**Background**

A specialist maker of belt-driven production machines sells through dealers. It needs an AC servo motor of 7.5 kW, delivered with a timing pulley on its shaft. Dealers' fitters exchange motors on site with hand tools and a small hoist. The amplifier stands in its own cabinet and isn't part of this job.

**Goals**

- 48 N m continuously at 1,500 rpm, in air of 40 °C, bolted to an iron plate of 550 x 550 x 30 mm.
- 119 N m at peak, and 3,000 rpm at most.
- Winding within thermal class F.
- Shaft load of 1,764 N radially at the middle of the belt, and 588 N axially.
- Absolute shaft angle as soon as it is switched on, with at least a million steps a turn, over a serial link.
- Pulley lined up with its belt, fitted and removed without blows on the shaft.

**Constraints**

- 4,000 a year.
- Supply from the amplifier: three-phase, 200 V, 54.7 A rated and 130 A peak.
- Mounting: flange 180 mm square, four holes for M12 on a 200 mm circle, pilot 114.3 h7. Bolt heads must be reachable from behind.
- Shaft end: 42 h6, plain, 110 mm usable, tip 113 mm before the flange face.
- Belt: S8M to ISO 13050, up to 40 mm wide. The machine's ratio fixes 36 teeth. The belt's middle runs 96.5 mm before the flange face.
- Existing cable plugs: MS3102 32-17P receptacle for power, ten-pin CM10 receptacle for the encoder.
- Room: 300 mm behind the flange face, 210 mm before it and 160 mm above the axis. Sides and bottom stay within the flange's square.
- Mass with pulley: 36 kg at most.
- IP67, except where the shaft comes out.

**Design reasoning**

### What the numbers ask for

48 N m at 1,500 rpm (157 rad/s) is 7.5 kW. The 36-tooth pulley has a pitch diameter of 36 x 8 / π = 91.7 mm, so rated torque pulls 48 / 0.0458 = 1,050 N on the belt. That leaves about 700 N of the permitted 1,764 N for tension in both spans. Peak torque pulls 119 / 0.0458 = 2,600 N, more than the permitted shaft load. The brief fixes both, so this conflict goes into the check.

Length decides the layout. Winding, two bearings, encoder and wiring must share 300 mm.

### Getting the torque into 300 mm

I choose a permanent-magnet rotor in a bore of 104 mm, with a stack 138 mm long. Rated torque asks for a shear of 48 / (2π x 0.052² x 0.138) = 20 kPa in the air gap.

| Choice | Alternative | Why it loses |
|---|---|---|
| Magnets on the rotor | Induction rotor, about 10 kPa | In the same bore it needs a 283 mm stack, and heads and bearings no longer fit |
| One coil on each tooth | Coils spread over several slots | Heads of about 40 mm an end, against 14 and 22 mm, make the motor some 311 mm long |
| Steel liners in the bearing seats | Bare aluminium seats | At about 115 °C a 100 mm seat outgrows its bearing by 10e-6 x 100 x 95 = 0.1 mm |
| Taper bush under the pulley | Pulley shrunk on | It can't be shifted to the belt, and needs heat or a puller beside the front bearing |

The motor has twelve teeth and eight poles. Cogging repeats every 15°, so the two rows of magnets are staggered by half of that, 7.5°.

### A stator that takes finished coils

Flat wire fills the slot well, but it can't be threaded through a narrow slot opening. The core is therefore divided. The twelve teeth hang together by bridges 0.6 mm thick at the bore, finished coils go on from outside, and a yoke ring slides over the teeth's tongues.

Each coil has 11 turns of 6 x 1.4 mm wire, and four in series make a phase. At an estimated 50 A the wire carries 50 / 8.4 = 6 A/mm². A phase has 44 x 0.346 = 15.2 m of wire, or 32 milliohms cold. With the copper at 145 °C that loses about 355 W in all. Filled epoxy, cast round the coils, carries this heat to core and frame.

The frame is shrunk onto the core with 0.25 mm of interference. At 125 °C the aluminium gives up 12e-6 x 165 x 105 = 0.21 mm. The last 0.04 mm still presses with about 1.1 MPa, which holds 1,000 N m at a friction of 0.15. An H7 bore alone can take up that 0.04 mm, so 0.25 mm must be set as the least interference before release.

### Shaft and bearings

The front bearing, a 6309, sits 4 mm behind the flange face, which keeps the overhang short. Belt to bearing is 113 mm, and bearing to bearing 198 mm.

- Front bearing: 1,764 x 311 / 198 = 2,770 N, and with the axial load 0.56 x 2,770 + 2.2 x 588 = 2,840 N. With a catalogue rating of 53 kN, its life is (53 / 2.84)³ million turns, or 72,000 h at 1,500 rpm. The grease will set the real limit.
- Rear bearing, a 6207: 1,764 x 113 / 198 = 1,010 N. It floats against a wave washer as the shaft warms.
- Shaft at its weakest section, the 42.5 mm circlip groove: 1,764 x 99.5 / 7,540 = 23 MPa, or 70 MPa with a notch factor of 3. C45 stands some 250 MPa of alternating bending.

Collar and circlip lock the front inner ring, and a retainer plate locks the outer one. The 588 N is thus carried both ways.

### Torque path, against 119 N m

| Joint | Holds |
|---|---|
| Frame on core, hot | 1,000 N m, if 0.25 mm is the least interference |
| Each bracket, 4 M8 at 14 kN, friction 0.15, 94.5 mm out | 790 N m |
| Taper bush | 260 N m |

The bush has eight M6 screws at 6.5 N m, or 5.4 kN each. On the 1:10 cone, with the pulley stopped by its stud and the bush sliding on an oily shaft at a friction of 0.08, they press 43 / (0.05 + 0.15 + 0.08) = 154 kN onto the shaft. That holds 154 x 0.08 x 21 = 260 N m.

An M24 stud in the pulley bears on the shaft's end. It sets the pulley's place, and pushes it off the cone when the screws are out. For that the cone must be oiled like the shaft, which only adds to the 260 N m. Dry, it holds 0.15 - 0.05 = 0.10 of the press against the oily shaft's 0.08, and the bush would slide along with the pulley. No blow reaches the bearings.

### Reading the angle

A reflective chip with 22 bits a turn reads a 26 mm glass disc. The disc has its own spindle in two small preloaded bearings, so the encoder is built and tested apart. An Oldham disc with springy leaves drives it without backlash, and has 0.5 mm of play on each side for the rotor's end float.

### Pieces, at 4,000 a year

| Piece | Material | Process, and what it asks |
|---|---|---|
| Frame | 6063-T6 | Extruded: one section with eight ribs, turned at the ends and in the bore |
| Front bracket | A356 | Gravity die-cast: suits the 18 mm flange and takes a T6 temper |
| Rear bracket, connector box, encoder cover | A380 | Pressure die-cast: thin, drafted walls; faces milled or turned |
| Bearing liners | S355 | Turned, shrunk in, then bored true |
| Retainer | S235 | Laser-cut, flat |
| Core sheets | M270-35A, rotor M400-50A | Stamped: 788 and 276 a motor |
| Bobbins, cheeks, connection ring | PPS-GF40 | Injection-moulded without slides |
| Coils, links, star bar | Copper | Flat wire, wound or bent |
| Shaft | C45 | Turned, ground between centres |
| Balance rings | 304 | Laser-cut: non-magnetic beside the magnets |
| Encoder housing, spindle | 6061-T6, 303 | Turned |
| Oldham disc, dust ring | PPSU, PBT-GF30 | Injection-moulded |
| Gaskets | FKM; NBR at the encoder socket | Die-cut; the box gasket moulded |
| Phase barriers, label | PET | Die-cut |
| Encoder board | FR4 | Etched, assembled |
| Pulley, bush | C45 | Turned; pulley hobbed |
| Pulley flanges | S355 | Turned |
| Setting stud | 11SMnPb30 | Turned |

Bought in are bearings, magnets, glass-fibre band, resin, sockets, code disc, chip, seals, eye bolts, screws and other small standard parts. The two eye bolts are rated at 80 kg each.

### Leads and sealing

Three phase leads and one earth lead, of 8 mm² each, run in wide bows behind the connection ring and up through a rubber-lined window. At 54.7 A a phase lead carries 6.8 A/mm². The slack of the four lets the socket be lifted while its pins are clicked in. Five thin cores with a loop join the encoder board to its socket.

An O-ring lies on each frame spigot, with 0.3 mm of squeeze on a 1.5 mm cord. Gaskets seal the box, the cover and both sockets. The box touches bracket and socket metal to metal, which earths the box and the socket's shell.

### Order of assembly and service

1. Push the poles onto the teeth, close the yoke, solder the links, and cover them with the ring.
2. Shrink on the frame and cast the resin.
3. Lock the front bearing in its bracket, press in the rotor, and guide both into the stator in a jig.
4. Pass the leads through the rear bracket and close it.
5. Fit box and socket, then encoder, cover and pulley.

The encoder comes out after four cover screws, its plug and three M3 screws. A new one must be taught the poles' angle.

### Check against the brief

| Target | Verdict |
|---|---|
| 48 N m at 1,500 rpm, class F | To be tested. The winding is estimated at 145 °C with a hot spot of 153 °C, against a limit of 155 °C |
| 119 N m peak | At the bare shaft: to be tested, estimated at 130 A. Through the belt: missed, since 1,764 N allows at most 81 N m. Before release with a pulley, the buyer must either permit more load at peaks, for which belt, shaft and bearings are then worked out, or have the amplifier hold the torque below 81 N m by as much as the belt's tension takes. The model still has the shaft and bearings worked out for 1,764 N |
| 3,000 rpm on 200 V | To be tested. Estimated 0.96 N m/A x 314 / √3 = 174 V with hot magnets |
| 1,764 N and 588 N | Met by shaft and bearings |
| A million steps, absolute | Met, 4.2 million by the chip; accuracy to be tested |
| Pulley lined up, without blows | Met on the bench only. On a 30 mm plate the heads of the bush's screws stand 14 mm before the plate, too close for a hex key, so the pulley goes on first and passes through the 114.3 mm pilot hole. Once mounted, it can't be shifted: the buyer must say whether setting it from the flange face will do, or the screws must move to the outer end |
| Flange, shaft, belt and plugs | Met: 180 mm square, M12 holes on 200 mm, pilot 114.28 mm, shaft 41.99 mm with 110 mm usable and its tip at 113 mm, 36 teeth, belt's middle at 96.5 mm, sockets 32-17P and CM10. Open: the 41 mm between the pulley's flanges must be compared with ISO 13050's least width for a 40 mm belt, and widened if it falls short |
| Bolt heads reachable | Met with socket-head screws: 12 mm from bolt centre to barrel, 9 mm needed by the head, and a hex key enters from behind |
| 300 mm behind | Met, 267 mm |
| 210 mm before | Met, 184 mm |
| 160 mm above the axis | Met by the motor, 144 mm. The power plug stands higher: ask the buyer whether the limit includes it; if so, the socket must be turned or lowered |
| Within the flange's square | Met, 180 mm |
| 36 kg | Met, 32.5 kg, of which the pulley set's 3 kg is an estimate; even at twice that, the limit would be kept |
| IP67 except at the shaft | To be tested |

**Weak spots**

- The heat margin is small, and no sensor sits in the winding. The amplifier's overload trip must guard it.
- A cast stator can't be rewound, so a failed coil costs frame and core.
- There is no oil seal, and only the bearing's own seal stands behind the shaft opening.
- The belt's middle lies 3.5 mm beyond the bush's small end, so the pulley overhangs its grip. Tilt and pull take some 6 MPa off the bush's press of 154,000 / (π x 42 x 34) = 34 MPa, so no edge lifts.

design.py (build123d, millimetres) builds the pieces and their assembly, and ends with product, the parts list, where each made piece names the folder of its shop programs. Its other words: bodies: what moves as one, the first standing still; joins: how the copies of a body hold; joints: a tree, each at 0 in the pose drawn; cables: drawn only; order: each copy with the way it comes from, and how far; show: about six seconds of the product at work; stands: false if it is held, hung or bolted down; mounted: what a wall, door or bench holds; in_place: wound, tied or threaded where it sits; carries: the load of its use; yearly: how many are made in a year; spec: the ratings, loads, sizes and flows of such a product; drives: what moves each axis. Part 1 of 3:

FILE: design.py
"""AC servo motor, 7.5 kW, 180 mm flange, with a timing pulley on its shaft.

Round pieces are built about z, which points from the flange face toward the encoder; their y is up.
A size that ends in _AT is a distance behind the flange face."""

import math

from build123d import *


# ---------------------------------------------------------------- general
STOCK, POURED_STOCK = 0.5, 1  # left for machining on pressure and on gravity die castings
DRAFT = 1.5  # outside faces of die castings
DEEP_DRAFT = 1  # outside faces deeper than 25
CORE_DRAFT = 2  # faces that shrink onto a core
SHALLOW_DRAFT = 5  # ribs, rings and recesses a few millimetres high
LEAD = 0.6  # lead-in chamfer of seats and spigots
SLIP = 0.04  # taken off a spigot that slides into its seat
PRESS = 0.06  # added to a piece that is pressed or shrunk in
HEAVY_PRESS = 0.09  # likewise, in narrow rings
PITCH = {2.5: 0.45, 3: 0.5, 4: 0.7, 5: 0.8, 6: 1, 8: 1.25, 24: 3}
TAP_DRILL = {2.5: 2.05, 3: 2.5, 4: 3.3, 5: 4.2, 6: 5, 8: 6.8, 24: 21}
CLEAR = {2.5: 2.7, 3: 3.4, 4: 4.5, 6: 6.6, 8: 9}
DRILL_POINT = 140
CORED_LEAD = 8  # depth of the cast hole that a tap drill opens
GASKET_T = 1
GASKET_GAP = 0.8  # as squeezed
TOOTHED_WASHER = {4: (8, 0.5), 5: (10, 0.6)}  # DIN 6798 A: outside, thickness

# ---------------------------------------------------------------- mounting faces, 180 mm servo flange
FLANGE = 180
FLANGE_T = 18
FLANGE_R = 30  # 230 across the corners
FIX_PCD = 200
FIX_D = 13.5  # for M12
PILOT_D, PILOT_FIT = 114.3, 0.02  # h7
PILOT_H = 3.2
SHAFT_D, SHAFT_FIT = 42, 0.01  # h6, no key
SHAFT_OUT = 113
SHAFT_USABLE = 110

# ---------------------------------------------------------------- frame
FRONT_SEAM_AT = 22
REAR_SEAM_AT = 184
FRAME_L = REAR_SEAM_AT - FRONT_SEAM_AT
BARREL_D = 176
RIB_W = 18
RIB_OFF = 46  # from the centre plane to the middle of a rib
RIB_H = 26  # from its top to inside the barrel's wall
RIB_R = 1.5
FRAME_BORE = 162  # as extruded
SPIGOT_D, SPIGOT_FIT = 171, 0.1  # H7/f7
SPIGOT_L = 6
SPIGOT_GROWTH = 0.2  # the rear spigot and its groove are turned this much smaller: they swell as the frame is shrunk on
SEAT_DEPTH = SPIGOT_L + 0.3
ORING_ID, ORING_CORD = 168, 1.5
GROOVE_D, GROOVE_W = 168.6, 2.2
BOLT_OUT = 82.5
BOLT_L, BOLT_TAP, BOLT_FREE = 45, 35, 12  # M8 at 14 kN; the mouth of each thread is counterbored, so that the bolt can stretch
BOLT_WASHER = (8.4, 15, 1.6)  # ISO 7092, hardened
BOLT_SEAT_D, BOLT_ROOM = 16, 17  # spot-faced and left bare; as cast round it
FRONT_BOLT = (-RIB_OFF, BOLT_OUT)  # each set of four stands like a pinwheel
REAR_BOLT = (RIB_OFF, BOLT_OUT)
DOWEL = (51, 74.5)  # clocks each bracket
DOWEL_D, DOWEL_L, DOWEL_IN, DOWEL_ROOM = 4, 12, 7, 1
DOWEL_HOLE, DOWEL_HOLE_DEPTH = 4.1, 6
EYES = [(RIB_OFF, 83, 27), (-RIB_OFF, 134, 0)]  # across, behind the flange face, turned by
EYE_TAP = 15
LABEL_L, LABEL_W, LABEL_T, LABEL_AT = 36, 25, 0.2, 105

# ---------------------------------------------------------------- bearings
FRONT_BEARING = (45, 100, 25)  # 6309
FRONT_BEARING_AT = 4
RETAINER_AT = FRONT_BEARING_AT + FRONT_BEARING[2]
RETAINER_NIP = 0.3  # the outer ring stands this far proud of hub and liner, so that the retainer clamps it
FRONT_HUB_END = RETAINER_AT - RETAINER_NIP
FRONT_LINER_L = FRONT_HUB_END - FRONT_BEARING_AT
REAR_BEARING = (35, 72, 17)  # 6207
REAR_BEARING_AT = 206
LINER_WALL = 3
LINER_PRESS = 0.15  # shrunk in; the aluminium still grips at 140 C
LINER_KNURL = 8
FRONT_SEAT_D = FRONT_BEARING[1] + 2 * LINER_WALL
REAR_SEAT_D = REAR_BEARING[1] + 2 * LINER_WALL
REAR_WAVE = (61, 71.5, 0.8, 3)  # wave washer: bore, outside, thickness, working height
REAR_LINER_L = REAR_BEARING[2] + REAR_WAVE[3]
RETAINER_OD, RETAINER_ID, RETAINER_T = 130, 88, 4
RETAINER_PCD, RETAINER_TAP = 116, 10  # 4 x M4
SINK_D = 9.2
CIRCLIP_T, CIRCLIP_GROOVE, CIRCLIP_SLOT = 1.75, 42.5, 1.85  # DIN 471, 45

# ---------------------------------------------------------------- front bracket
NOTCH_DEPTH = 11
FRONT_WALL, FRONT_RIB_T = 5.5, 8
FRONT_ROOM_D = 166
FRONT_HUB_D = 114
FRONT_SHOULDER_D = 88
RELIEF_ID, RELIEF_OD, RELIEF_DEPTH = 120, 152, 1.5  # in the flange face
PILOT_ID, NOSE_D = 103, 76
SHAFT_HOLE = 62  # lets a press sleeve and the circlip reach the inner ring, and still covers the bearing's seal
WEB_T = 4  # stiffening ribs
BOSS_D = 9  # round an M4 thread

# ---------------------------------------------------------------- rear bracket
BRACKET_END_AT = 231
REAR_L = BRACKET_END_AT - REAR_SEAM_AT
REAR_EDGE_R = 4
LUG_L = 11
SIDE_RIB_W, SIDE_RIB_H = 8, 2.5  # one in each corner channel; it runs on to the seam to leave the die
REAR_ROOM_D = 167
REAR_HUB_D = 87
REAR_HUB_TOP = REAR_BEARING_AT - REAR_SEAM_AT
REAR_FLOOR = REAR_HUB_TOP + REAR_LINER_L
REAR_SHOULDER_D, REAR_RIB_H = 59, 3
PAD_W, PAD_TOP = 56, 89  # under the connector box
WINDOW, WINDOW_R, WINDOW_FLOOR = 30, 6, 78  # way of the leads
EARTH = (0, -72)  # behind the connection ring
EARTH_TOP, EARTH_BOSS_D, EARTH_TAP = 35, 11, 9.5  # M5
EARTH_BLISTER = 2  # on the back face; it keeps that thread blind
LUG_W, LUG_T, LUG_END, LUG_BARREL, LUG_TUBE = 10, 1.5, 19, 9, 6.5  # its ring terminal
LUG_RIB_T, LUG_RIB_GAP = 2.5, 7.2  # two ribs flank the barrel, so that the terminal cannot turn
REGISTER_OD, REGISTER_ID, REGISTER_H = 74.8, 68, 3  # centres the cover
POST_PCD, POST_D, POST_H, POST_TAP = 64, 7.5, 12, 7  # 3 x M3 carry the encoder
ENCODER_PILOT = 24

# ---------------------------------------------------------------- connector box and power socket, MS3102 shell 32
SOCKET_AT = 209
SOCKET_SQ, SOCKET_R, SOCKET_T, SOCKET_HOLES = 57, 3, 3.2, 44.45
SOCKET_D, SOCKET_BORE, SOCKET_H = 50.8, 45, 22.4
SOCKET_BACK_D, SOCKET_BACK, INSERT_TOP = 48, 8, 5
PIN_D, PIN_PITCH, PIN_TOP, CRIMP_D, CRIMP_END = 5.7, 15, 19, 8, 15
CRIMP_BORE, CRIMP_DEPTH = 4.5, 6  # reduced for the 8 mm2 leads
BOX_H, BOX_WALL, BOX_TAP = 32.5, 3, 10
BOX_FLOOR = BOX_WALL + GASKET_GAP  # its gasket lies in a pocket, and the rim round it stands bare on the pad
BOX_BOSS_D, BOX_LAND_D = 11, 7  # the socket's flange stands bare on a land round each screw
BOX_CORE_D, BOX_CORE_DEPTH = 6, 17  # cores out the corners from below
BOX_SCREWS = (18, 39)  # along and across the motor
SOCKET_Y = PAD_TOP + BOX_H

# ---------------------------------------------------------------- encoder cover and socket
COVER_AT = BRACKET_END_AT + GASKET_GAP
COVER_SQ, COVER_R, COVER_L, COVER_WALL, COVER_EDGE_R = 82, 14, 35, 3, 4
TURRET_W, TURRET_TOP, TURRET_ROOF, TURRET_R = 44, 62, 5, 4
COVER_SCREWS, COVER_TAP = 62, 10  # 4 x M4 in a square
COVER_BOSS_D, COVER_SINK_D, COVER_SINK = 11, 8, 4.5
SIGNAL_AT = 253  # ten-pin socket
SIGNAL_SQ, SIGNAL_T, SIGNAL_HOLES = 26, 2.5, 18
SIGNAL_D, SIGNAL_H, SIGNAL_BACK_D, SIGNAL_BACK, SIGNAL_PORT = 19, 18, 15, 7, 15.5
SIGNAL_TAP, SIGNAL_BOSS_D, SIGNAL_BOSS_FROM = 5.5, 8, 7  # 4 x M3, blind in two ribs under the roof
SIGNAL_Y = TURRET_TOP + GASKET_GAP
LOOP_Y, LOOP_R, LOOP_AT = 39, 5, 241  # slack of the encoder lead, to reach its plug with the cover lifted

# ---------------------------------------------------------------- gaskets
BOX_GASKET, BOX_POCKET = (38, 50, 7.5), (39, 51, 8)  # along, across, corner radius
GROMMET_WALL, GROMMET_PLAY, GROMMET_UP, GROMMET_DOWN = 1.5, 0.2, 3.5, 6.5  # its collar lines the window
SOCKET_GASKET_BORE = SOCKET_BACK_D + 0.5
SOCKET_GASKET_HOLE = BOX_LAND_D + 0.4
COVER_GASKET_BORE = REGISTER_OD + 0.2
SIGNAL_GASKET, SIGNAL_GASKET_R, SIGNAL_GASKET_HOLE = 27.4, 3, 3.2

# ---------------------------------------------------------------- stator
SLOTS, POLES = 12, 8
STACK_AT, STACK_L, SHEET = 51, 138, 0.35
SHEETS = round(STACK_L / SHEET)
STATOR_OD, STATOR_BORE = 165, 104
STATOR_SHRINK = 0.25  # the frame goes on at 200 C, and still grips at rated heat
CLOCK_NOTCH = (1, 4)  # depth and width; the shrinking jig turns the stator by it
TOOTH_W, SHOE_W, SHOE_BACK = 14.5, 22, 53  # SHOE_BACK and the like are measured from the axis
BRIDGE = 0.7  # joins neighbouring shoes at the bore
YOKE_FLAT, YOKE_ID = 74.75, 152.4
TONGUE_NECK, TONGUE_W, TONGUE_H = 8, 9.6, 3
WIRE_W, WIRE_T, WIRE_PITCH, TURNS = 6, 1.4, 1.6, 11  # flat wire, wound on edge between flanges that hold its swelling to 0.08; its enamel adds 0.12
BOBBIN_WALL, BOBBIN_PLAY, BOBBIN_DRAFT = 1, 0.25, 0.5
BOBBIN_H = YOKE_FLAT - SHOE_BACK - BOBBIN_PLAY
BOBBIN_TUBE = TOOTH_W + 2 * (BOBBIN_PLAY + BOBBIN_WALL)  # at its free end
BOBBIN_L, BOBBIN_EDGE_R = STACK_L + 20, 1.3
CRUSH_W, CRUSH_PITCH = 1.5, 50  # three ribs a side bridge the play; the tooth shaves them if they are tight
SKIRT_H = 3  # the outer cheek reaches down the coil's sides: 4 mm of creepage to the yoke
INNER_CHEEK_W, INNER_CHEEK_T, INNER_CHEEK_R, INNER_CHEEK_PLAY = 28, 2.5, 12, 0.1  # 2.8 mm of creepage to the shoe
COIL_R = (BOBBIN_TUBE + WIRE_W) / 2 + BOBBIN_PLAY
COIL_W = 2 * COIL_R + WIRE_W
BOBBIN_W = COIL_W + 2 * (BOBBIN_PLAY + BOBBIN_WALL)
COIL_STRAIGHT = STACK_L - 2  # the round ends of the bobbin take a stack that is 1.5 too long
COIL_START = SHOE_BACK + INNER_CHEEK_T + WIRE_T / 2 + 0.3
COIL_END = COIL_START + (TURNS - 1) * WIRE_PITCH
BARRIER_T, BARRIER_W, BARRIER_FROM = 0.25, 16, 54.3
TAIL = 22.5
RING_AT = STACK_AT + (STACK_L + COIL_STRAIGHT) / 2 + TAIL
RING_ID, RING_OD, RING_WALL, RING_FLOOR, RING_H = 92, 160, 2.2, 1.5, 6.5
RING_NOTCH_W, RING_NOTCH_TO = 11, 61.5  # three, for the phase terminals
RESIN_AT, RESIN_END_AT = 36, RING_AT - RING_H  # the encapsulation covers both ends of the coils
LINK_BENDS = [(38, 4), (32, 30), (20, 4)]  # angle and radius; a link reaches the third coil on
LINK_LAP = WIRE_W + 1.5
STAR_BENDS = [(360 / SLOTS, 4)] * 2
FENCE_T, FENCE_L, FENCE_GAP = 1.4, 26, 0.7  # keeps a link from its neighbour
FIRST_TOOTH = 240  # puts the phase terminals opposite the socket, so that the leads have room for their slack
TERMINAL_Y = COIL_START + WIRE_T
LEAD_D, LEAD_BEND = 5, 16  # 8 mm2, and the radius that it bends to
LEAD_AT = RING_AT + RING_FLOOR + LEAD_D / 2 + 0.2  # two layers of leads lie between the connection ring and the bracket's ribs
LEAD_BEHIND = LEAD_AT + LEAD_D
LEAD_BOW, LEAD_RISE = 77, 79  # radius of their slack along the wall; height at which they stand upright, under the window

# ---------------------------------------------------------------- rotor
AIR_GAP, BAND_T = 0.7, 0.4
BAND_OD = STATOR_BORE - 2 * AIR_GAP
MAGNET_T, MAGNET_EDGE, MAGNET_ARC, MAGNET_PLAY = 6, 2.4, 42, 0.2  # the play at each end fills with glue
ROW_L = STACK_L / 2
MAGNET_L = ROW_L - 2 * MAGNET_PLAY
BOND = 0.05
CORE_OD = BAND_OD - 2 * (BAND_T + MAGNET_T + BOND)
CORE_SEAT, CORE_SHEET = 50, 0.5
CORE_SHEETS = round(STACK_L / CORE_SHEET)
SKEW = 7.5  # between the two rows of magnets
PIP_W, PIP_H = 2, 0.8
KEY_W, KEY_DEPTH = 8, 3
BALANCE_OD, BALANCE_T, BALANCE_PCD, BALANCE_HOLE, BALANCE_HOLES = 100, 6, 82, 6.5, 12
COLLAR_D, NECK_D, STUB_D = 58, 43, 13
COLLAR_END_AT = STACK_AT - BALANCE_T
SEAT_END_AT = STACK_AT + STACK_L + BALANCE_T + 1
JOURNAL_END_AT = REAR_BEARING_AT + REAR_BEARING[2] + 0.5
SHAFT_END_AT = 227
JOURNAL_FIT, SPINDLE_FIT = 0.01, 0.005  # k5
CENTRE_DEPTH = 4  # 60 degree centre holes in the shaft's ends

# ---------------------------------------------------------------- encoder
JAW_W, JAW_H, FORK_H, JAW_LEAD = 3, 3, 4.5, 0.4  # tongues and slots of the Oldham coupling
LEAF_T, LEAF_GRIP, FORK_MOUTH = 1.1, 0.08, 1.6  # its jaws are leaves, and each pair springs by the grip
COUPLING_D, COUPLING_T, COUPLING_PLAY = 12, 1.8, 0.5  # the play on each side takes the end float of the rotor
COUPLING_AT = SHAFT_END_AT + COUPLING_PLAY
HOUSING_AT = BRACKET_END_AT + POST_H
HOUSING_D, HOUSING_T, HOUSING_RIM, HOUSING_HUB, HOUSING_BORE = 71, 4, 1, 17, 14
DECK_AT = HOUSING_AT + HOUSING_T
SMALL_BEARING = (8, 16, 5)  # 688
SMALL_WAVE = (12.8, 15.6, 0.2, 0.9)  # between the outer rings; it takes the play out of both bearings
SMALL_BEARING_AT = DECK_AT - 2 * SMALL_BEARING[2] - SMALL_WAVE[3]
CLIP_GROOVE, CLIP_T, CLIP_SLOT = 6, 0.7, 0.8  # DIN 6799
SPINDLE_AT = COUPLING_AT + COUPLING_T + COUPLING_PLAY
SPINDLE_SHOULDER_D, DISC_HUB_D = 10, 16
DISC_D, DISC_BORE, DISC_T, DISC_PLAY = 26, 11.6, 1, 0.02
CODE_R, READ_GAP, READ_HEAD = 10.7, 1.75, (5, 5, 0.9)  # the head may lie 0.4 off in each direction
HOLDER_OD, HOLDER_WALL, HOLDER_H, HOLDER_LIP = 57, 2.4, 7, 1.6
HOLDER_SCREW_R, HOLDER_BOSS_D = 23.5, 5.6  # 2 x M2.5
MAIN_BOARD_D, MAIN_BOARD_T = 54, 1.6
MAIN_BOARD_AT = DECK_AT + HOLDER_H
DISC_AT = MAIN_BOARD_AT - READ_HEAD[2] - READ_GAP - DISC_T
STEM_D, STEM_HOLE, STEM_SLOT = 5, 6, 1.5  # a driver turns the spindle through the board until its tongue drops in
STEM_END_AT = MAIN_BOARD_AT + MAIN_BOARD_T + 2
HEADER_Y, HEADER_SIZE, PLUG_SIZE, PLUG_IN = 22, (16, 9.4, 6.4), (13.4, 10, 4.4), 6  # Molex DuraClik, six ways
PLUG_PITCH, CORE_D = 2, 1.2

# ---------------------------------------------------------------- pulley set; its z runs from the outer end toward the motor
TEETH, TEETH_L = 36, 41
PULLEY_OD, PITCH_D = 90.3, TEETH * 8 / math.pi
TOOTH_DEPTH, TOOTH_GAP, TOOTH_FLANK_R, TOOTH_TIP_R, TOOTH_ROOT_R = 2.83, 5.2, 5.3, 0.75, 0.4  # S8M belt, ISO 13050
CHEEK_OD, CHEEK_SEAT, CHEEK_T, CHEEK_RIM, CHEEK_FLAT = 98, 82, 3, 1.4, 88
BEAD_W, BEAD_H = 1, 0.7  # the seat is rolled up behind each flange
PULLEY_AT = -137
PULLEY_BOSS_D, PULLEY_BOSS_L = 44, 17
BOSS_AF, BOSS_FLAT_L = 36, 14  # for the spanner that holds the rotor
TEETH_FROM = PULLEY_BOSS_L + CHEEK_T
TEETH_TO = TEETH_FROM + TEETH_L
STEP_TO, HUB_D, PULLEY_L = 69, 78, 78
TAPER_D, TAPER_L, TAPER = 52, 40, 0.1  # mouth of the bore, 1 : 10
PULLEY_WEB = 23  # tapped M24
BUSH_D, BUSH_T, BUSH_GAP, BUSH_L, BUSH_SLIT = 72, 7, 2, 36, 2
BUSH_PCD, BUSH_SCREWS, BUSH_SCREW_L, BUSH_TAP = 62, 8, 20, 14.5
SLIT_ANGLE = 270 + 180 / BUSH_SCREWS  # between two screws
BUSH_AT = PULLEY_AT + PULLEY_L + BUSH_GAP
STUD_D, STUD_L, STUD_END_D, STUD_END_L = 24, 71, 18, 11
STUD_AF = 14
STUD_POINT_D, STUD_POINT_L = 12, 2
NUT_AF, NUT_H = 41, 24


def lean(depth, angle):
    """How far a drafted face moves over that depth."""
    return depth * math.tan(math.radians(angle))


def polar(radius, angle):
    return radius * math.cos(math.radians(angle)), radius * math.sin(math.radians(angle))


def turned_by(point, angle):
    c, s = polar(1, angle)
    return point[0] * c - point[1] * s, point[0] * s + point[1] * c


def pinwheel(point):
    return [turned_by(point, angle) for angle in (0, 90, 180, 270)]


def circle_of(pcd, count, start=0):
    return [polar(pcd / 2, start + 360 * k / count) for k in range(count)]


def grid(across, along):
    return [(i * across / 2, j * along / 2) for i, j in ((1, 1), (-1, 1), (-1, -1), (1, -1))]


def at_height(points, z):
    return [(x, y, z) for x, y in points]


def facing_front(points, z):
    """Places for holes and screws that go in along +z."""
    return [Location((x, y, z), (180, 0, 0)) for x, y in points]


def facing_up(points, y):
    """Places, given as (x, z), for holes and screws that go in from above."""
    return [Location((x, y, z), (-90, 0, 0)) for x, z in points]


def outline(corners, plane=Plane.XY):
    """A closed outline; a third number rounds that corner."""
    with BuildSketch(plane) as sketch:
        Polygon(*[corner[:2] for corner in corners], align=None)
        for x, y, radius in (corner for corner in corners if len(corner) > 2):
            fillet(sketch.vertices().sort_by_distance((x, y, 0))[0], radius)
    return sketch.sketch


def section(corners):
    """Half the section of a round piece, as (radius, z) corners."""
    return outline(corners, Plane.XZ)


def drilled_depth(d, depth):
    """Full-diameter depth of the tap drill under a thread of that depth."""
    return round(depth + 1.6 * PITCH[d], 1)


def point_length(d):
    return lean(d / 2, 90 - DRILL_POINT / 2)


def blind_hole(d, depth):
    with BuildPart() as hole:
        revolve(section([(0, 0), (0, -depth - point_length(d)), (d / 2, -depth), (d / 2, 0)]), Axis.Z)
    return hole.part


def tapped_hole(d, depth):
    with BuildPart() as hole:
        add(blind_hole(TAP_DRILL[d], drilled_depth(d, depth)))
        Cylinder(d / 2, depth, align=DOWN)
    return hole.part


def sleeve_section(bore, outside, length, lead):
    """A plain ring with all four edges chamfered."""
    a, b = bore / 2, outside / 2
    return section([(a + lead, 0), (b - lead, 0), (b, lead), (b, length - lead), (b - lead, length), (a + lead, length), (a, length - lead), (a, lead)])


UP = (Align.CENTER, Align.CENTER, Align.MIN)
DOWN = (Align.CENTER, Align.CENTER, Align.MAX)
FIX_HOLES = circle_of(FIX_PCD, 4, 45)
RETAINER_HOLES = circle_of(RETAINER_PCD, 4, 45)
POSTS = circle_of(POST_PCD, 3, 90)
HOLDER_SCREWS = circle_of(2 * HOLDER_SCREW_R, 2)
COVER_HOLES = grid(COVER_SCREWS, COVER_SCREWS)
PAD_HOLES = [(x, SOCKET_AT - REAR_SEAM_AT + z) for z, x in grid(*BOX_SCREWS)]
SIGNAL_SCREWS = [(x, SIGNAL_AT - COVER_AT + z) for x, z in grid(SIGNAL_HOLES, SIGNAL_HOLES)]
BUSH_HOLES = circle_of(BUSH_PCD, BUSH_SCREWS)
TOOTH_ANGLES = [FIRST_TOOTH + 360 * k / SLOTS for k in range(SLOTS)]


# ================================================================ housing
def rib_ends(sides, z):
    """Sections of the ribs that lie at these offsets, on all four sides."""
    with BuildSketch(Plane.XY.offset(z)) as ribs:
        with PolarLocations(0, 4), Locations(*[(x, (FLANGE - RIB_H) / 2) for x in sides]):
            RectangleRounded(RIB_W, RIB_H, RIB_R)
    return ribs.sketch


def frame_section():
    with BuildSketch() as profile:
        Circle(BARREL_D / 2)
        add(rib_ends((-RIB_OFF, RIB_OFF), 0))
        fillet([v for v in profile.vertices() if abs(math.hypot(v.X, v.Y) - BARREL_D / 2) < 0.01 and abs(v.Y) > 1], RIB_R)
        Circle(FRAME_BORE / 2, mode=Mode.SUBTRACT)
    return profile.sketch


def spigot_cut(under):
    """What the lathe takes off one end of the frame, which ends at z = SPIGOT_L."""
    r, floor, near, far = (SPIGOT_D - SPIGOT_FIT - under) / 2, (GROOVE_D - under) / 2, (SPIGOT_L - GROOVE_W) / 2, (SPIGOT_L + GROOVE_W) / 2
    with BuildPart() as cut:
        revolve(section([(FLANGE, 0), (FLANGE, SPIGOT_L), (r - LEAD, SPIGOT_L), (r, SPIGOT_L - LEAD), (r, far), (floor, far), (floor, near), (r, near), (r, 0)]), Axis.Z)
    return cut.part


def make_frame():
    end, shoulder, r = FRAME_L + SPIGOT_L, STACK_AT - FRONT_SEAM_AT, STATOR_OD / 2
    with BuildPart() as frame:
        with BuildSketch(Plane.XY.offset(-SPIGOT_L)):
            add(frame_section())
        extrude(amount=FRAME_L + 2 * SPIGOT_L)
        for place, under in (((0, 0, FRAME_L), SPIGOT_GROWTH), (Location((0, 0, 0), (180, 0, 0)), 0)):
            with Locations(place):
                add(spigot_cut(under), mode=Mode.SUBTRACT)
        revolve(section([(0, shoulder), (r, shoulder), (r, end - LEAD), (r + LEAD, end), (0, end)]), Axis.Z, mode=Mode.SUBTRACT)  # stator seat
        with Locations(*facing_front(pinwheel(FRONT_BOLT), 0), *at_height(pinwheel(REAR_BOLT), FRAME_L)):
            add(tapped_hole(8, BOLT_TAP), mode=Mode.SUBTRACT)
            add(blind_hole(CLEAR[8], BOLT_FREE), mode=Mode.SUBTRACT)
        with Locations(*facing_front([DOWEL], 0), (*DOWEL, FRAME_L)):
            add(blind_hole(DOWEL_D, DOWEL_IN + DOWEL_ROOM), mode=Mode.SUBTRACT)
        with Locations(*facing_up([(x, z - FRONT_SEAM_AT) for x, z, _ in EYES], FLANGE / 2)):
            add(tapped_hole(8, EYE_TAP), mode=Mode.SUBTRACT)
    return frame.part


def front_bracket_pins():
    """The core pins of the through holes, which stand in the half of the die that forms the inside."""
    with BuildPart() as pins:
        for places, d, start, end in ((FIX_HOLES, FIX_D, -POURED_STOCK, FLANGE_T), (pinwheel(FRONT_BOLT), CLEAR[8], NOTCH_DEPTH - STOCK, FRONT_SEAM_AT + POURED_STOCK)):
            with Locations(*at_height(places, start)):
                Cone(d / 2 - 0.5 - lean(end - start, CORE_DRAFT), d / 2 - 0.5, end - start, align=UP)
    return pins.part


def front_bracket_casting(pins=True):
    face, nose, neck, hub = -POURED_STOCK, -PILOT_H - POURED_STOCK, FRONT_SEAM_AT + POURED_STOCK, FRONT_HUB_END + POURED_STOCK
    ledge, shoulder, low = FRONT_SEAM_AT - SEAT_DEPTH + POURED_STOCK, FRONT_BEARING_AT + POURED_STOCK, lean(PILOT_H, SHALLOW_DRAFT)
    seat, room, pocket = SPIGOT_D / 2 - POURED_STOCK, FRONT_ROOM_D / 2, FRONT_SEAT_D / 2 - POURED_STOCK
    with BuildPart() as casting:
        with BuildSketch(Plane.XY.offset(FLANGE_T)):
            RectangleRounded(FLANGE, FLANGE, FLANGE_R)
        extrude(amount=face - FLANGE_T, taper=DRAFT)
        # the neck repeats the frame's section
        with BuildSketch(Plane.XY.offset(FLANGE_T)):
            Circle(BARREL_D / 2)
        extrude(amount=neck - FLANGE_T, taper=DRAFT)
        extrude(rib_ends((-RIB_OFF, RIB_OFF), FLANGE_T), amount=neck - FLANGE_T, taper=DRAFT)
        revolve(section([(0, FRONT_WALL), (room - lean(ledge - FRONT_WALL, 3), FRONT_WALL, 2), (room, ledge), (seat - lean(SEAT_DEPTH, 4), ledge), (seat, neck), (0, neck)]), Axis.Z, mode=Mode.SUBTRACT)
        # bearing hub, with bosses for the retainer and ribs to the wall
        foot = FRONT_HUB_D / 2 + lean(hub - FRONT_WALL, CORE_DRAFT)
        revolve(section([(0, FRONT_WALL), (foot + 2, FRONT_WALL), (foot, FRONT_WALL + 2), (FRONT_HUB_D / 2, hub), (0, hub)]), Axis.Z)
        with Locations(*at_height(RETAINER_HOLES, FRONT_WALL)):
            Cone(BOSS_D / 2 + lean(hub - FRONT_WALL, CORE_DRAFT), BOSS_D / 2, hub - FRONT_WALL, align=UP)
        with BuildSketch(Plane.XY.offset(FRONT_WALL - 1)):
            with PolarLocations((room + pocket) / 2 + 2, 8):
                Rectangle(room - pocket, FRONT_RIB_T)
        extrude(amount=ledge - FRONT_WALL, taper=3)
        step = FRONT_SHOULDER_D / 2
        revolve(section([(0, FRONT_BEARING_AT - 1), (step - 1, FRONT_BEARING_AT - 1), (step, shoulder), (pocket - lean(hub - shoulder, CORE_DRAFT), shoulder, 1), (pocket, hub), (0, hub)]), Axis.Z, mode=Mode.SUBTRACT)
        # flange face: relief, pilot ring, and the nose round the shaft with its ribs
        revolve(section([(RELIEF_ID / 2, face), (RELIEF_OD / 2, face), (RELIEF_OD / 2 - 1, RELIEF_DEPTH, 1), (RELIEF_ID / 2 + 1, RELIEF_DEPTH, 1)]), Axis.Z, mode=Mode.SUBTRACT)
        revolve(section([(PILOT_ID / 2, nose), (PILOT_D / 2 + POURED_STOCK, nose), (PILOT_D / 2 + POURED_STOCK + low, face), (PILOT_ID / 2 - low, face)]), Axis.Z)
        revolve(section([(0, nose), (NOSE_D / 2, nose), (NOSE_D / 2 + low, face), (0, face)]), Axis.Z)
        with BuildSketch(Plane.XY.offset(face)):
            with PolarLocations((PILOT_ID + NOSE_D) / 4, 8):
                Rectangle((PILOT_ID - NOSE_D) / 2 + 4, WEB_T)
        extrude(amount=1.5 - PILOT_H, taper=SHALLOW_DRAFT)
        # open notches for the bolt heads
        with BuildSketch(Plane.XY.offset(face)):
            with PolarLocations(0, 4), Locations((FRONT_BOLT[0], FRONT_BOLT[1] + BOLT_ROOM / 2)):
                SlotCenterToCenter(BOLT_ROOM, BOLT_ROOM + 2 * lean(NOTCH_DEPTH, CORE_DRAFT), rotation=90)
        extrude(amount=NOTCH_DEPTH - STOCK - face, taper=CORE_DRAFT, mode=Mode.SUBTRACT)
        if pins:
            add(front_bracket_pins(), mode=Mode.SUBTRACT)
    return casting.part


def make_front_bracket():
    pilot, seat, liner, past = (PILOT_D - PILOT_FIT) / 2, SPIGOT_D / 2, FRONT_SEAT_D / 2, 2 * POURED_STOCK
    ledge, inner = FRONT_SEAM_AT - SEAT_DEPTH, FRONT_ROOM_D / 2 - 1
    with BuildPart() as bracket:
        add(front_bracket_casting())
        # turned: flange face and pilot; seam and spigot seat; hub and bearing seat
        revolve(section([(0, -PILOT_H - past), (FLANGE, -PILOT_H - past), (FLANGE, 0), (pilot, 0), (pilot, LEAD - PILOT_H), (pilot - LEAD, -PILOT_H), (0, -PILOT_H)]), Axis.Z, mode=Mode.SUBTRACT)
        revolve(section([(inner, ledge), (seat, ledge), (seat, FRONT_SEAM_AT - LEAD), (seat + LEAD, FRONT_SEAM_AT), (FLANGE, FRONT_SEAM_AT), (FLANGE, FRONT_SEAM_AT + past), (inner, FRONT_SEAM_AT + past)]), Axis.Z, mode=Mode.SUBTRACT)
        revolve(section([(0, -PILOT_H), (SHAFT_HOLE / 2, -PILOT_H), (SHAFT_HOLE / 2, FRONT_BEARING_AT), (liner, FRONT_BEARING_AT), (liner, FRONT_HUB_END - LEAD), (liner + LEAD, FRONT_HUB_END), (inner, FRONT_HUB_END), (inner, FRONT_HUB_END + past), (0, FRONT_HUB_END + past)]), Axis.Z, mode=Mode.SUBTRACT)
        with Locations(*FIX_HOLES):
            Hole(FIX_D / 2)
        with Locations(*at_height(pinwheel(FRONT_BOLT), NOTCH_DEPTH)):
            Cylinder(CLEAR[8] / 2, FRONT_SEAM_AT, align=UP, mode=Mode.SUBTRACT)
            Cylinder(BOLT_SEAT_D / 2, past, align=DOWN, mode=Mode.SUBTRACT)
        with Locations(*at_height(RETAINER_HOLES, FRONT_HUB_END)):
            add(tapped_hole(4, RETAINER_TAP), mode=Mode.SUBTRACT)
        with Locations((*DOWEL, FRONT_SEAM_AT)):
            add(blind_hole(DOWEL_HOLE, DOWEL_HOLE_DEPTH), mode=Mode.SUBTRACT)
    return bracket.part


def rear_bracket_pins():
    """The core pins of the through holes, which stand in the half of the die that forms the inside."""
    with BuildPart() as pins:
        for places, d, start, end in ((pinwheel(REAR_BOLT), CLEAR[8], -STOCK, LUG_L + STOCK), ([(0, 0)], ENCODER_PILOT - STOCK, REAR_FLOOR + 1, REAR_L)):
            with Locations(*at_height(places, start)):
                Cone(d / 2 - 0.3, d / 2 - 0.3 - lean(end - start, CORE_DRAFT), end - start, align=UP)
    return pins.part


def rear_bracket_casting(pins=True):
    rim, hub, ledge = -STOCK, REAR_HUB_TOP - STOCK, SEAT_DEPTH - STOCK
    seat, room, pocket, low = SPIGOT_D / 2 - STOCK, REAR_ROOM_D / 2, REAR_SEAT_D / 2 - STOCK, lean(REGISTER_H, SHALLOW_DRAFT)
    with BuildPart() as casting:
        revolve(section([(0, rim), (BARREL_D / 2, rim), (BARREL_D / 2 - lean(REAR_L, DEEP_DRAFT), REAR_L, REAR_EDGE_R), (0, REAR_L)]), Axis.Z)
        # lugs, with room behind them for the bolts' washers, and a low rib in each corner channel
        extrude(rib_ends((RIB_OFF,), rim), amount=LUG_L + STOCK - rim, taper=DRAFT)
        with Locations(*at_height(pinwheel(REAR_BOLT), LUG_L + STOCK)):
            Cone(BOLT_ROOM / 2, BOLT_ROOM / 2 + lean(REAR_L, DEEP_DRAFT), REAR_L, align=UP, mode=Mode.SUBTRACT)
        with BuildSketch(Plane.XY.offset(rim)):
            with PolarLocations(BARREL_D / 2 + SIDE_RIB_H, 4, 45):
                RectangleRounded(SIDE_RIB_W, SIDE_RIB_W, RIB_R, align=(Align.MAX, Align.CENTER))
        extrude(amount=REAR_L - rim, taper=DEEP_DRAFT)
        # pad for the connector box
        with BuildSketch(Plane.XY.offset(rim)):
            with Locations((0, PAD_TOP + STOCK + lean(REAR_L, DEEP_DRAFT))):
                Rectangle(PAD_W, RIB_H, align=(Align.CENTER, Align.MAX))
        extrude(amount=REAR_L - rim, taper=DEEP_DRAFT)
        revolve(section([(0, rim), (seat, rim), (seat - lean(SEAT_DEPTH, 4), ledge), (room, ledge), (room - lean(REAR_FLOOR - ledge, DRAFT), REAR_FLOOR, 1.5), (0, REAR_FLOOR)]), Axis.Z, mode=Mode.SUBTRACT)
        # bearing hub, bosses for the cover's screws and the earth screw, and ribs to the wall
        foot = REAR_HUB_D / 2 + lean(REAR_FLOOR - hub, CORE_DRAFT)
        revolve(section([(0, hub), (REAR_HUB_D / 2, hub), (foot, REAR_FLOOR - 2), (foot + 2, REAR_FLOOR), (0, REAR_FLOOR)]), Axis.Z)
        with Locations(*at_height(COVER_HOLES, REAR_FLOOR - COVER_TAP - 1)):
            Cone(BOSS_D / 2, BOSS_D / 2 + lean(COVER_TAP + 1, 3), COVER_TAP + 1, align=UP)
        with Locations((*EARTH, EARTH_TOP)):
            Cone(EARTH_BOSS_D / 2, EARTH_BOSS_D / 2 + lean(REAR_FLOOR - EARTH_TOP, 3), REAR_FLOOR - EARTH_TOP, align=UP)
        with BuildSketch(Plane.XY.offset(REAR_FLOOR + 1)):
            with PolarLocations((room + pocket) / 2 + 1, 6):
                Rectangle(room - pocket - 2, WEB_T)
        extrude(amount=-REAR_RIB_H - 1, taper=3)
        with BuildSketch(Plane.XY.offset(EARTH_TOP)):
            with Locations((EARTH[0] + LUG_END - LUG_BARREL / 2, EARTH[1])), GridLocations(1, LUG_RIB_GAP + LUG_RIB_T, 1, 2):
                RectangleRounded(LUG_BARREL, LUG_RIB_T, 0.8)
        extrude(amount=REAR_FLOOR - EARTH_TOP, taper=-CORE_DRAFT)
        floor, step = REAR_FLOOR - STOCK, REAR_SHOULDER_D / 2
        revolve(section([(0, hub), (pocket, hub), (pocket - lean(floor - hub, CORE_DRAFT), floor, 1), (step, floor), (step - 1, REAR_FLOOR + 1), (0, REAR_FLOOR + 1)]), Axis.Z, mode=Mode.SUBTRACT)
        # back face: register for the cover, posts for the encoder, and the blister behind the earth screw
        revolve(section([(REGISTER_ID / 2, REAR_L), (REGISTER_OD / 2, REAR_L), (REGISTER_OD / 2 - low, REAR_L + REGISTER_H), (REGISTER_ID / 2 + low, REAR_L + REGISTER_H)]), Axis.Z)
        with Locations(*at_height(POSTS, REAR_L)):
            Cone(POST_D / 2 + lean(POST_H, CORE_DRAFT), POST_D / 2, POST_H + STOCK, align=UP)
        with Locations((*EARTH, REAR_L)):
            Cone(EARTH_BOSS_D / 2, EARTH_BOSS_D / 2 - EARTH_BLISTER, EARTH_BLISTER, align=UP)
        # cored leads for the threads in the heavy bosses
        for places, z, d, depth in (([EARTH], EARTH_TOP, 3.8, CORED_LEAD), (COVER_HOLES, REAR_L, 3, -CORED_LEAD)):
            with BuildSketch(Plane.XY.offset(z)):
                with Locations(*places):
                    Circle(d / 2)
            extrude(amount=depth, taper=CORE_DRAFT, mode=Mode.SUBTRACT)
        if pins:
            add(rear_bracket_pins(), mode=Mode.SUBTRACT)
    return casting.part


def make_rear_bracket():
    seat, liner, inner, past = SPIGOT_D / 2, REAR_SEAT_D / 2, REAR_ROOM_D / 2 - 1, 2 * STOCK
    with BuildPart() as bracket:
        add(rear_bracket_casting())
        # turned: seam and spigot seat; hub, bearing seat and the encoder's pilot bore
        revolve(section([(inner, -past), (FLANGE, -past), (FLANGE, 0), (seat + LEAD, 0), (seat, LEAD), (seat, SEAT_DEPTH), (inner, SEAT_DEPTH)]), Axis.Z, mode=Mode.SUBTRACT)
        revolve(section([(0, REAR_HUB_TOP - past), (liner + 8, REAR_HUB_TOP - past), (liner + 8, REAR_HUB_TOP), (liner + LEAD, REAR_HUB_TOP), (liner, REAR_HUB_TOP + LEAD), (liner, REAR_FLOOR), (ENCODER_PILOT / 2, REAR_FLOOR), (ENCODER_PILOT / 2, REAR_L - LEAD), (ENCODER_PILOT / 2 + LEAD, REAR_L), (0, REAR_L)]), Axis.Z, mode=Mode.SUBTRACT)
        with Locations(*at_height(pinwheel(REAR_BOLT), LUG_L)):
            Cylinder(CLEAR[8] / 2, LUG_L, align=DOWN, mode=Mode.SUBTRACT)
            Cylinder(BOLT_SEAT_D / 2, past, align=UP, mode=Mode.SUBTRACT)
        with Locations(*facing_front([DOWEL], 0)):
            add(blind_hole(DOWEL_HOLE, DOWEL_HOLE_DEPTH), mode=Mode.SUBTRACT)
        with Locations(*facing_front([EARTH], EARTH_TOP)):
            add(tapped_hole(5, EARTH_TAP), mode=Mode.SUBTRACT)
        with Locations(*at_height(COVER_HOLES, REAR_L)):
            add(tapped_hole(4, COVER_TAP), mode=Mode.SUBTRACT)
        with Locations(*at_height(POSTS, REAR_L + POST_H)):
            Cylinder(POST_D, past, align=UP, mode=Mode.SUBTRACT)
            add(tapped_hole(3, POST_TAP), mode=Mode.SUBTRACT)
        # the pad is faced, and opened for the leads
        with Locations(*facing_up([(0, SOCKET_AT - REAR_SEAM_AT)], PAD_TOP)):
            Box(PAD_W + 2, 2 * REAR_L, 3, align=UP, mode=Mode.SUBTRACT)
        with BuildSketch(Plane.XZ.offset(-PAD_TOP)):
            with Locations((0, SOCKET_AT - REAR_SEAM_AT)):
                RectangleRounded(WINDOW, WINDOW, WINDOW_R)
            with Locations(*PAD_HOLES):
                Circle(4 / 2)
        extrude(amount=PAD_TOP - WINDOW_FLOOR, mode=Mode.SUBTRACT)
    return bracket.part


def box_window():
    """The die's core that opens the floor for the leads."""
    with BuildPart() as window:
        with BuildSketch(Plane.XY.offset(-STOCK)):
            RectangleRounded(WINDOW, WINDOW, WINDOW_R)
        extrude(amount=BOX_FLOOR + STOCK, taper=-SHALLOW_DRAFT)
    return window.part


def connector_box_casting(pins=True):
    top, wall, boss, nook = BOX_H + STOCK, SOCKET_SQ / 2 - BOX_WALL, (SOCKET_HOLES - BOX_BOSS_D) / 2, 2.5
    corner = [(wall, boss, nook), (boss, boss, BOX_BOSS_D / 2), (boss, wall, nook)]
    with BuildPart() as room:
        extrude(outline([(*turned_by(point, angle), point[2]) for angle in (0, 90, 180, 270) for point in corner], Plane.XY.offset(BOX_FLOOR)), amount=top - BOX_FLOOR)
        draft(room.faces().filter_by(Axis.Z, reverse=True), Plane.XY.offset(top), -CORE_DRAFT)
        fillet(room.edges().group_by(Axis.Z)[0], 1)
    with BuildPart() as casting:
        with BuildSketch(Plane.XY.offset(top)):
            RectangleRounded(SOCKET_SQ, SOCKET_SQ, SOCKET_R)
        extrude(amount=-top - STOCK, taper=DEEP_DRAFT)
        add(room.part, mode=Mode.SUBTRACT)
        for z, d, depth in ((-STOCK, BOX_CORE_D, BOX_CORE_DEPTH), (top, 3, -CORED_LEAD)):
            with BuildSketch(Plane.XY.offset(z)):
                with GridLocations(SOCKET_HOLES, SOCKET_HOLES, 2, 2):
                    Circle(d / 2)
            extrude(amount=depth, taper=CORE_DRAFT, mode=Mode.SUBTRACT)
        if pins:
            add(box_window(), mode=Mode.SUBTRACT)
    return casting.part


def make_connector_box():
    """It touches bracket and socket metal to metal, which earths both and sets the squeeze of its gaskets."""
    with BuildPart() as box:
        add(connector_box_casting())
        Box(2 * SOCKET_SQ, 2 * SOCKET_SQ, BOX_H, align=UP, mode=Mode.INTERSECT)  # both ends are milled
        with BuildSketch():
            RectangleRounded(*BOX_POCKET)
        extrude(amount=GASKET_GAP, mode=Mode.SUBTRACT)
        with BuildSketch(Plane.XY.offset(BOX_H)):
            Rectangle(2 * SOCKET_SQ, 2 * SOCKET_SQ)
            with GridLocations(SOCKET_HOLES, SOCKET_HOLES, 2, 2):
                Circle(BOX_LAND_D / 2, mode=Mode.SUBTRACT)
        extrude(amount=-GASKET_GAP, mode=Mode.SUBTRACT)
        with Locations(*at_height(grid(SOCKET_HOLES, SOCKET_HOLES), BOX_H)):
            add(tapped_hole(4, BOX_TAP), mode=Mode.SUBTRACT)
        with Locations(*grid(*BOX_SCREWS)):
            Cylinder(CLEAR[4] / 2, BOX_FLOOR, align=UP, mode=Mode.SUBTRACT)
    return box.part


def cover_pins():
    """The core pins of the four screw holes."""
    length = COVER_L - COVER_SINK + STOCK
    with BuildPart() as pins:
        with Locations(*at_height(COVER_HOLES, -STOCK)):
            Cone(CLEAR[4] / 2 + lean(length, CORE_DRAFT), CLEAR[4] / 2, length, align=UP)
    return pins.part


def encoder_cover_casting(pins=True):
    rim, depth = -STOCK, COVER_L - COVER_WALL + STOCK
    with BuildPart() as turret:
        with BuildSketch(Plane.XY.offset(rim)):
            with Locations((0, TURRET_TOP + STOCK + lean(COVER_L, DEEP_DRAFT))):
                RectangleRounded(TURRET_W, TURRET_TOP, TURRET_R, align=(Align.CENTER, Align.MAX))
        extrude(amount=COVER_L - rim, taper=DEEP_DRAFT)
    wall, boss, side = COVER_SQ / 2 - COVER_WALL, (COVER_SCREWS - COVER_BOSS_D) / 2, TURRET_W / 2 - COVER_WALL
    roof, nook = TURRET_TOP - TURRET_ROOF + lean(depth, CORE_DRAFT), 2.5
    half = [(boss, -wall, nook), (boss, -boss, COVER_BOSS_D / 2), (wall, -boss, nook), (wall, boss, nook), (boss, boss, COVER_BOSS_D / 2), (boss, wall, nook), (side, wall, nook), (side, roof, nook)]
    with BuildPart() as room:
        extrude(outline([*half, *[(-x, y, r) for x, y, r in reversed(half)]], Plane.XY.offset(rim)), amount=depth)
        draft(room.faces().filter_by(Axis.Z, reverse=True), Plane.XY.offset(rim), CORE_DRAFT)
        fillet(room.edges().group_by(Axis.Z)[-1], 1)
    with BuildPart() as casting:
        with BuildSketch(Plane.XY.offset(rim)):
            RectangleRounded(COVER_SQ, COVER_SQ, COVER_R)
        extrude(amount=COVER_L - rim, taper=DEEP_DRAFT)
        fillet(casting.edges().group_by(Axis.Z)[-1], COVER_EDGE_R)
        add(turret.part)
        add(room.part, mode=Mode.SUBTRACT)
        with Locations((0, TURRET_TOP - TURRET_ROOF + 0.5, SIGNAL_BOSS_FROM)), GridLocations(SIGNAL_HOLES, 1, 2, 1):
            Cone(SIGNAL_BOSS_D / 2, SIGNAL_BOSS_D / 2 + lean(depth - SIGNAL_BOSS_FROM, DEEP_DRAFT), COVER_L - COVER_WALL - SIGNAL_BOSS_FROM, align=UP)
        with Locations(*at_height(COVER_HOLES, COVER_L - COVER_SINK)):
            Cone(COVER_SINK_D / 2, COVER_SINK_D / 2 + lean(COVER_SINK, SHALLOW_DRAFT), COVER_SINK, align=UP, mode=Mode.SUBTRACT)
        if pins:
            add(cover_pins(), mode=Mode.SUBTRACT)
    return casting.part


def make_encoder_cover():
    with BuildPart() as cover:
        add(encoder_cover_casting())
        with Locations((0, TURRET_TOP, 0)):  # rim and socket face are milled
            Box(2 * COVER_SQ, 2 * COVER_SQ, 2 * COVER_L, align=(Align.CENTER, Align.MAX, Align.MIN), mode=Mode.INTERSECT)
        with BuildSketch(Plane.XZ.offset(-TURRET_TOP)):
            with Locations((0, SIGNAL_AT - COVER_AT)):
                Circle(SIGNAL_PORT / 2)
        extrude(amount=TURRET_ROOF + SIGNAL_BOSS_D / 2, mode=Mode.SUBTRACT)
        with Locations(*facing_up(SIGNAL_SCREWS, TURRET_TOP)):
            add(tapped_hole(3, SIGNAL_TAP), mode=Mode.SUBTRACT)
    return cover.part


def make_box_gasket():
    """Its collar is the grommet of the leads, through the pad and the floor of the box."""
    with BuildPart() as gasket:
        with BuildSketch():
            RectangleRounded(*BOX_GASKET)
            with Locations(*grid(*BOX_SCREWS)):
                Circle(CLEAR[4] / 2, mode=Mode.SUBTRACT)
        extrude(amount=GASKET_T)
        for inset, taper, mode in ((GROMMET_PLAY, CORE_DRAFT, Mode.ADD), (GROMMET_PLAY + GROMMET_WALL, -CORE_DRAFT, Mode.SUBTRACT)):
            for length in (GASKET_T + GROMMET_UP, -GROMMET_DOWN):
                with BuildSketch():
                    RectangleRounded(WINDOW - 2 * inset, WINDOW - 2 * inset, WINDOW_R - inset)
                extrude(amount=length, taper=taper, mode=mode)
    return gasket.part


def make_socket_gasket():
    with BuildPart() as gasket:
        with BuildSketch():
            RectangleRounded(SOCKET_SQ, SOCKET_SQ, SOCKET_R)
            Circle(SOCKET_GASKET_BORE / 2, mode=Mode.SUBTRACT)
            with GridLocations(SOCKET_HOLES, SOCKET_HOLES, 2, 2):
                Circle(SOCKET_GASKET_HOLE / 2, mode=Mode.SUBTRACT)
        extrude(amount=GASKET_T)
    return gasket.part


def make_signal_gasket():
    with BuildPart() as gasket:
        with BuildSketch():
            RectangleRounded(SIGNAL_GASKET, SIGNAL_GASKET, SIGNAL_GASKET_R)
            Circle(SIGNAL_PORT / 2, mode=Mode.SUBTRACT)
            with GridLocations(SIGNAL_HOLES, SIGNAL_HOLES, 2, 2):
                Circle(SIGNAL_GASKET_HOLE / 2, mode=Mode.SUBTRACT)
        extrude(amount=GASKET_T)
    return gasket.part


def cover_gasket_corners():
    a, b = COVER_SQ / 2, TURRET_W / 2
    return [(a, -a, COVER_R), (a, a, COVER_R), (b, a, 1), (b, TURRET_TOP, TURRET_R), (-b, TURRET_TOP, TURRET_R), (-b, a, 1), (-a, a, COVER_R), (-a, -a, COVER_R)]

def make_cover_gasket():
    with BuildPart() as gasket:
        with BuildSketch():
            add(outline(cover_gasket_corners()))
            Circle(COVER_GASKET_BORE / 2, mode=Mode.SUBTRACT)
            with Locations(*COVER_HOLES):
                Circle(CLEAR[4] / 2, mode=Mode.SUBTRACT)
        extrude(amount=GASKET_T)
    return gasket.part


def make_rating_label():
    """It lies round the barrel, whose axis is z."""
    span = math.degrees(LABEL_W / (BARREL_D / 2))
    with BuildPart() as label:
        with BuildSketch(Plane.XZ.rotated((0, 0, 90 - span / 2))):
            with Locations(((BARREL_D + LABEL_T) / 2, 0)):
                Rectangle(LABEL_T, LABEL_L)
        revolve(axis=Axis.Z, revolution_arc=span)
    return label.part


# ================================================================ pulley set
def pulley_outside(rolled=False):
    """Once the flanges are on, a roller sinks a groove behind each, and raises a bead against it."""
    boss, seat, tip, hub = PULLEY_BOSS_D / 2, (CHEEK_SEAT + HEAVY_PRESS) / 2, PULLEY_OD / 2, HUB_D / 2
    bead = [(seat, 0), (seat + BEAD_H, 0), (seat + BEAD_H, BEAD_W), (seat - BEAD_H, BEAD_W), (seat - BEAD_H, 2 * BEAD_W)]
    face = PULLEY_BOSS_L - 2 * BEAD_W
    outer = [(r, PULLEY_BOSS_L - z) for r, z in reversed(bead)] if rolled else [(seat - 0.3, face), (seat, face + 0.3)]
    inner = [(r, TEETH_TO + CHEEK_T + z) for r, z in [*bead, (seat, 2 * BEAD_W)]] if rolled else []
    return [(boss - 1, 0), (boss, 1), (boss, face), *outer, (seat, TEETH_FROM), (tip, TEETH_FROM), (tip, TEETH_TO), (seat, TEETH_TO), *inner,
            (seat, STEP_TO - LEAD), (seat - LEAD, STEP_TO), (hub, STEP_TO), (hub, PULLEY_L - LEAD), (hub - LEAD, PULLEY_L)]


def pulley_inside():
    """From the mouth of the taper to the floor of the bore."""
    mouth, small, bore = TAPER_D / 2, (TAPER_D - TAPER * TAPER_L) / 2, SHAFT_D / 2 + 0.1
    return [(mouth + LEAD, PULLEY_L), (mouth - TAPER * LEAD / 2, PULLEY_L - LEAD), (small, PULLEY_L - TAPER_L), (bore + LEAD, PULLEY_L - TAPER_L), (bore, PULLEY_L - TAPER_L - LEAD), (bore, PULLEY_WEB)]


def pulley_teeth():
    root = PULLEY_OD / 2 - TOOTH_DEPTH
    with BuildSketch() as groove:
        for side, mode in ((1, Mode.ADD), (-1, Mode.INTERSECT)):
            with Locations((PITCH_D / 2, side * (TOOTH_FLANK_R - TOOTH_GAP / 2))):
                Circle(TOOTH_FLANK_R, mode=mode)
        Circle(root, mode=Mode.SUBTRACT)
        fillet(groove.vertices().group_by(Axis.X)[0], TOOTH_ROOT_R)
    with BuildSketch() as teeth:
        Circle(PULLEY_OD / 2)
        with PolarLocations(0, TEETH):
            add(groove.sketch, mode=Mode.SUBTRACT)
        fillet([v for v in teeth.vertices() if abs(math.hypot(v.X, v.Y) - PULLEY_OD / 2) < 0.001], TOOTH_TIP_R)
    return teeth.sketch


def make_pulley(rolled=True):
    with BuildPart() as pulley:
        revolve(section([(STUD_D / 2, 1), (STUD_D / 2 + 1, 0), *pulley_outside(rolled), *pulley_inside(), (STUD_D / 2, PULLEY_WEB)]), Axis.Z)
        with BuildSketch(Plane.XY.offset(TEETH_FROM)):
            Circle(CHEEK_OD / 2)
            add(pulley_teeth(), mode=Mode.SUBTRACT)
        extrude(amount=TEETH_L, mode=Mode.SUBTRACT)
        with GridLocations(1, BOSS_AF + PULLEY_BOSS_D, 1, 2):
            Box(PULLEY_BOSS_D, PULLEY_BOSS_D, BOSS_FLAT_L, align=UP, mode=Mode.SUBTRACT)
        with Locations(*at_height(BUSH_HOLES, PULLEY_L)):
            add(tapped_hole(6, BUSH_TAP), mode=Mode.SUBTRACT)
    return pulley.part


def make_pulley_flange():
    """The belt's side is at z = 0, and slopes away toward the rim."""
    bore, rim = CHEEK_SEAT / 2, CHEEK_OD / 2
    with BuildPart() as flange:
        revolve(section([(bore + LEAD, 0), (CHEEK_FLAT / 2, 0), (rim, CHEEK_T - CHEEK_RIM), (rim, CHEEK_T), (bore, CHEEK_T), (bore, LEAD)]), Axis.Z)
    return flange.part


def bush_outside():
    """From the small end of the cone to the back of the flange; z = 0 is the flange's inner face."""
    large = (TAPER_D + TAPER * BUSH_GAP) / 2
    small, rim = large - TAPER * BUSH_L / 2, BUSH_D / 2
    return [(small - LEAD, -BUSH_L), (small + TAPER * LEAD / 2, LEAD - BUSH_L), (large, 0), (rim - LEAD, 0), (rim, LEAD), (rim, BUSH_T - LEAD), (rim - LEAD, BUSH_T)]


def make_taper_bush():
    bore = SHAFT_D / 2
    with BuildPart() as bush:
        revolve(section([*bush_outside(), (bore + LEAD, BUSH_T), (bore, BUSH_T - LEAD), (bore, -BUSH_L)]), Axis.Z)
        with Locations(*BUSH_HOLES):
            Cylinder(CLEAR[6] / 2, BUSH_T, align=UP, mode=Mode.SUBTRACT)
        with PolarLocations(BUSH_D / 2, 1, SLIT_ANGLE):
            Box(BUSH_D - bore, BUSH_SLIT, 2 * BUSH_L + 2, mode=Mode.SUBTRACT)
    return bush.part


def stud_outside():
    end, thread, point, neck = STUD_END_D / 2, STUD_D / 2, STUD_POINT_D / 2, STUD_L - STUD_POINT_L
    return [(end - 1, 0), (end, 1), (end, STUD_END_L), (thread - 2, STUD_END_L), (thread, STUD_END_L + 2), (thread, neck - 2), (thread - 2, neck), (point, neck), (point, STUD_L)]


def make_setting_stud():
    """It bears on the shaft's end: it sets the pulley in line with its belt, and pushes it off its cone when the screws are out."""
    with BuildPart() as stud:
        revolve(section([(0, 0), *stud_outside(), (0, STUD_L)]), Axis.Z)
        with GridLocations(1, STUD_AF + STUD_D, 1, 2):
            Box(STUD_D, STUD_D, STUD_END_L, align=UP, mode=Mode.SUBTRACT)  # spanner flats
    return stud.part


# ================================================================ shaft
def shaft_outside():
    """From the tip to the encoder end."""
    end, front, collar, seat = (SHAFT_D - SHAFT_FIT) / 2, (FRONT_BEARING[0] + JOURNAL_FIT) / 2, COLLAR_D / 2, (CORE_SEAT + PRESS) / 2
    neck, rear, stub, step = NECK_D / 2, (REAR_BEARING[0] + JOURNAL_FIT) / 2, STUB_D / 2, SHAFT_USABLE - SHAFT_OUT
    return [(end - 1, -SHAFT_OUT), (end, 1 - SHAFT_OUT), (end, step), (front - LEAD, step), (front, step + LEAD), (front, RETAINER_AT), (collar - LEAD, RETAINER_AT), (collar, RETAINER_AT + LEAD),
            (collar, COLLAR_END_AT - LEAD), (collar - LEAD, COLLAR_END_AT), (seat, COLLAR_END_AT), (seat, SEAT_END_AT - 1), (seat - 1, SEAT_END_AT), (neck, SEAT_END_AT),
            (neck, REAR_BEARING_AT - 0.3), (neck - 0.3, REAR_BEARING_AT), (rear, REAR_BEARING_AT), (rear, JOURNAL_END_AT - 1), (rear - 1, JOURNAL_END_AT), (stub, JOURNAL_END_AT), (stub, SHAFT_END_AT - 0.3), (stub - 0.3, SHAFT_END_AT)]


def make_shaft():
    centre = lean(CENTRE_DEPTH, 30)
    with BuildPart() as shaft:
        revolve(section([(0, CENTRE_DEPTH - SHAFT_OUT), (centre, -SHAFT_OUT), *shaft_outside(), (centre, SHAFT_END_AT), (0, SHAFT_END_AT - CENTRE_DEPTH)]), Axis.Z)
        with Locations((0, 0, FRONT_BEARING_AT)):
            Cylinder(COLLAR_D / 2, CIRCLIP_SLOT, align=DOWN, mode=Mode.SUBTRACT)
            Cylinder(CIRCLIP_GROOVE / 2, CIRCLIP_SLOT, align=DOWN)
        # open keyway for the tongues of the rotor laminations
        with BuildSketch(Plane.XZ.offset(KEY_DEPTH - CORE_SEAT / 2)):
            with Locations((0, (STACK_AT + SEAT_END_AT + KEY_W) / 2)):
                SlotCenterToCenter(SEAT_END_AT + KEY_W - STACK_AT, KEY_W, rotation=90)
        extrude(amount=-2 * KEY_DEPTH, mode=Mode.SUBTRACT)
        with Locations((0, 0, SHAFT_END_AT)):
            Box(2 * STUB_D, JAW_W, JAW_H, align=DOWN, mode=Mode.SUBTRACT)
    return shaft.part
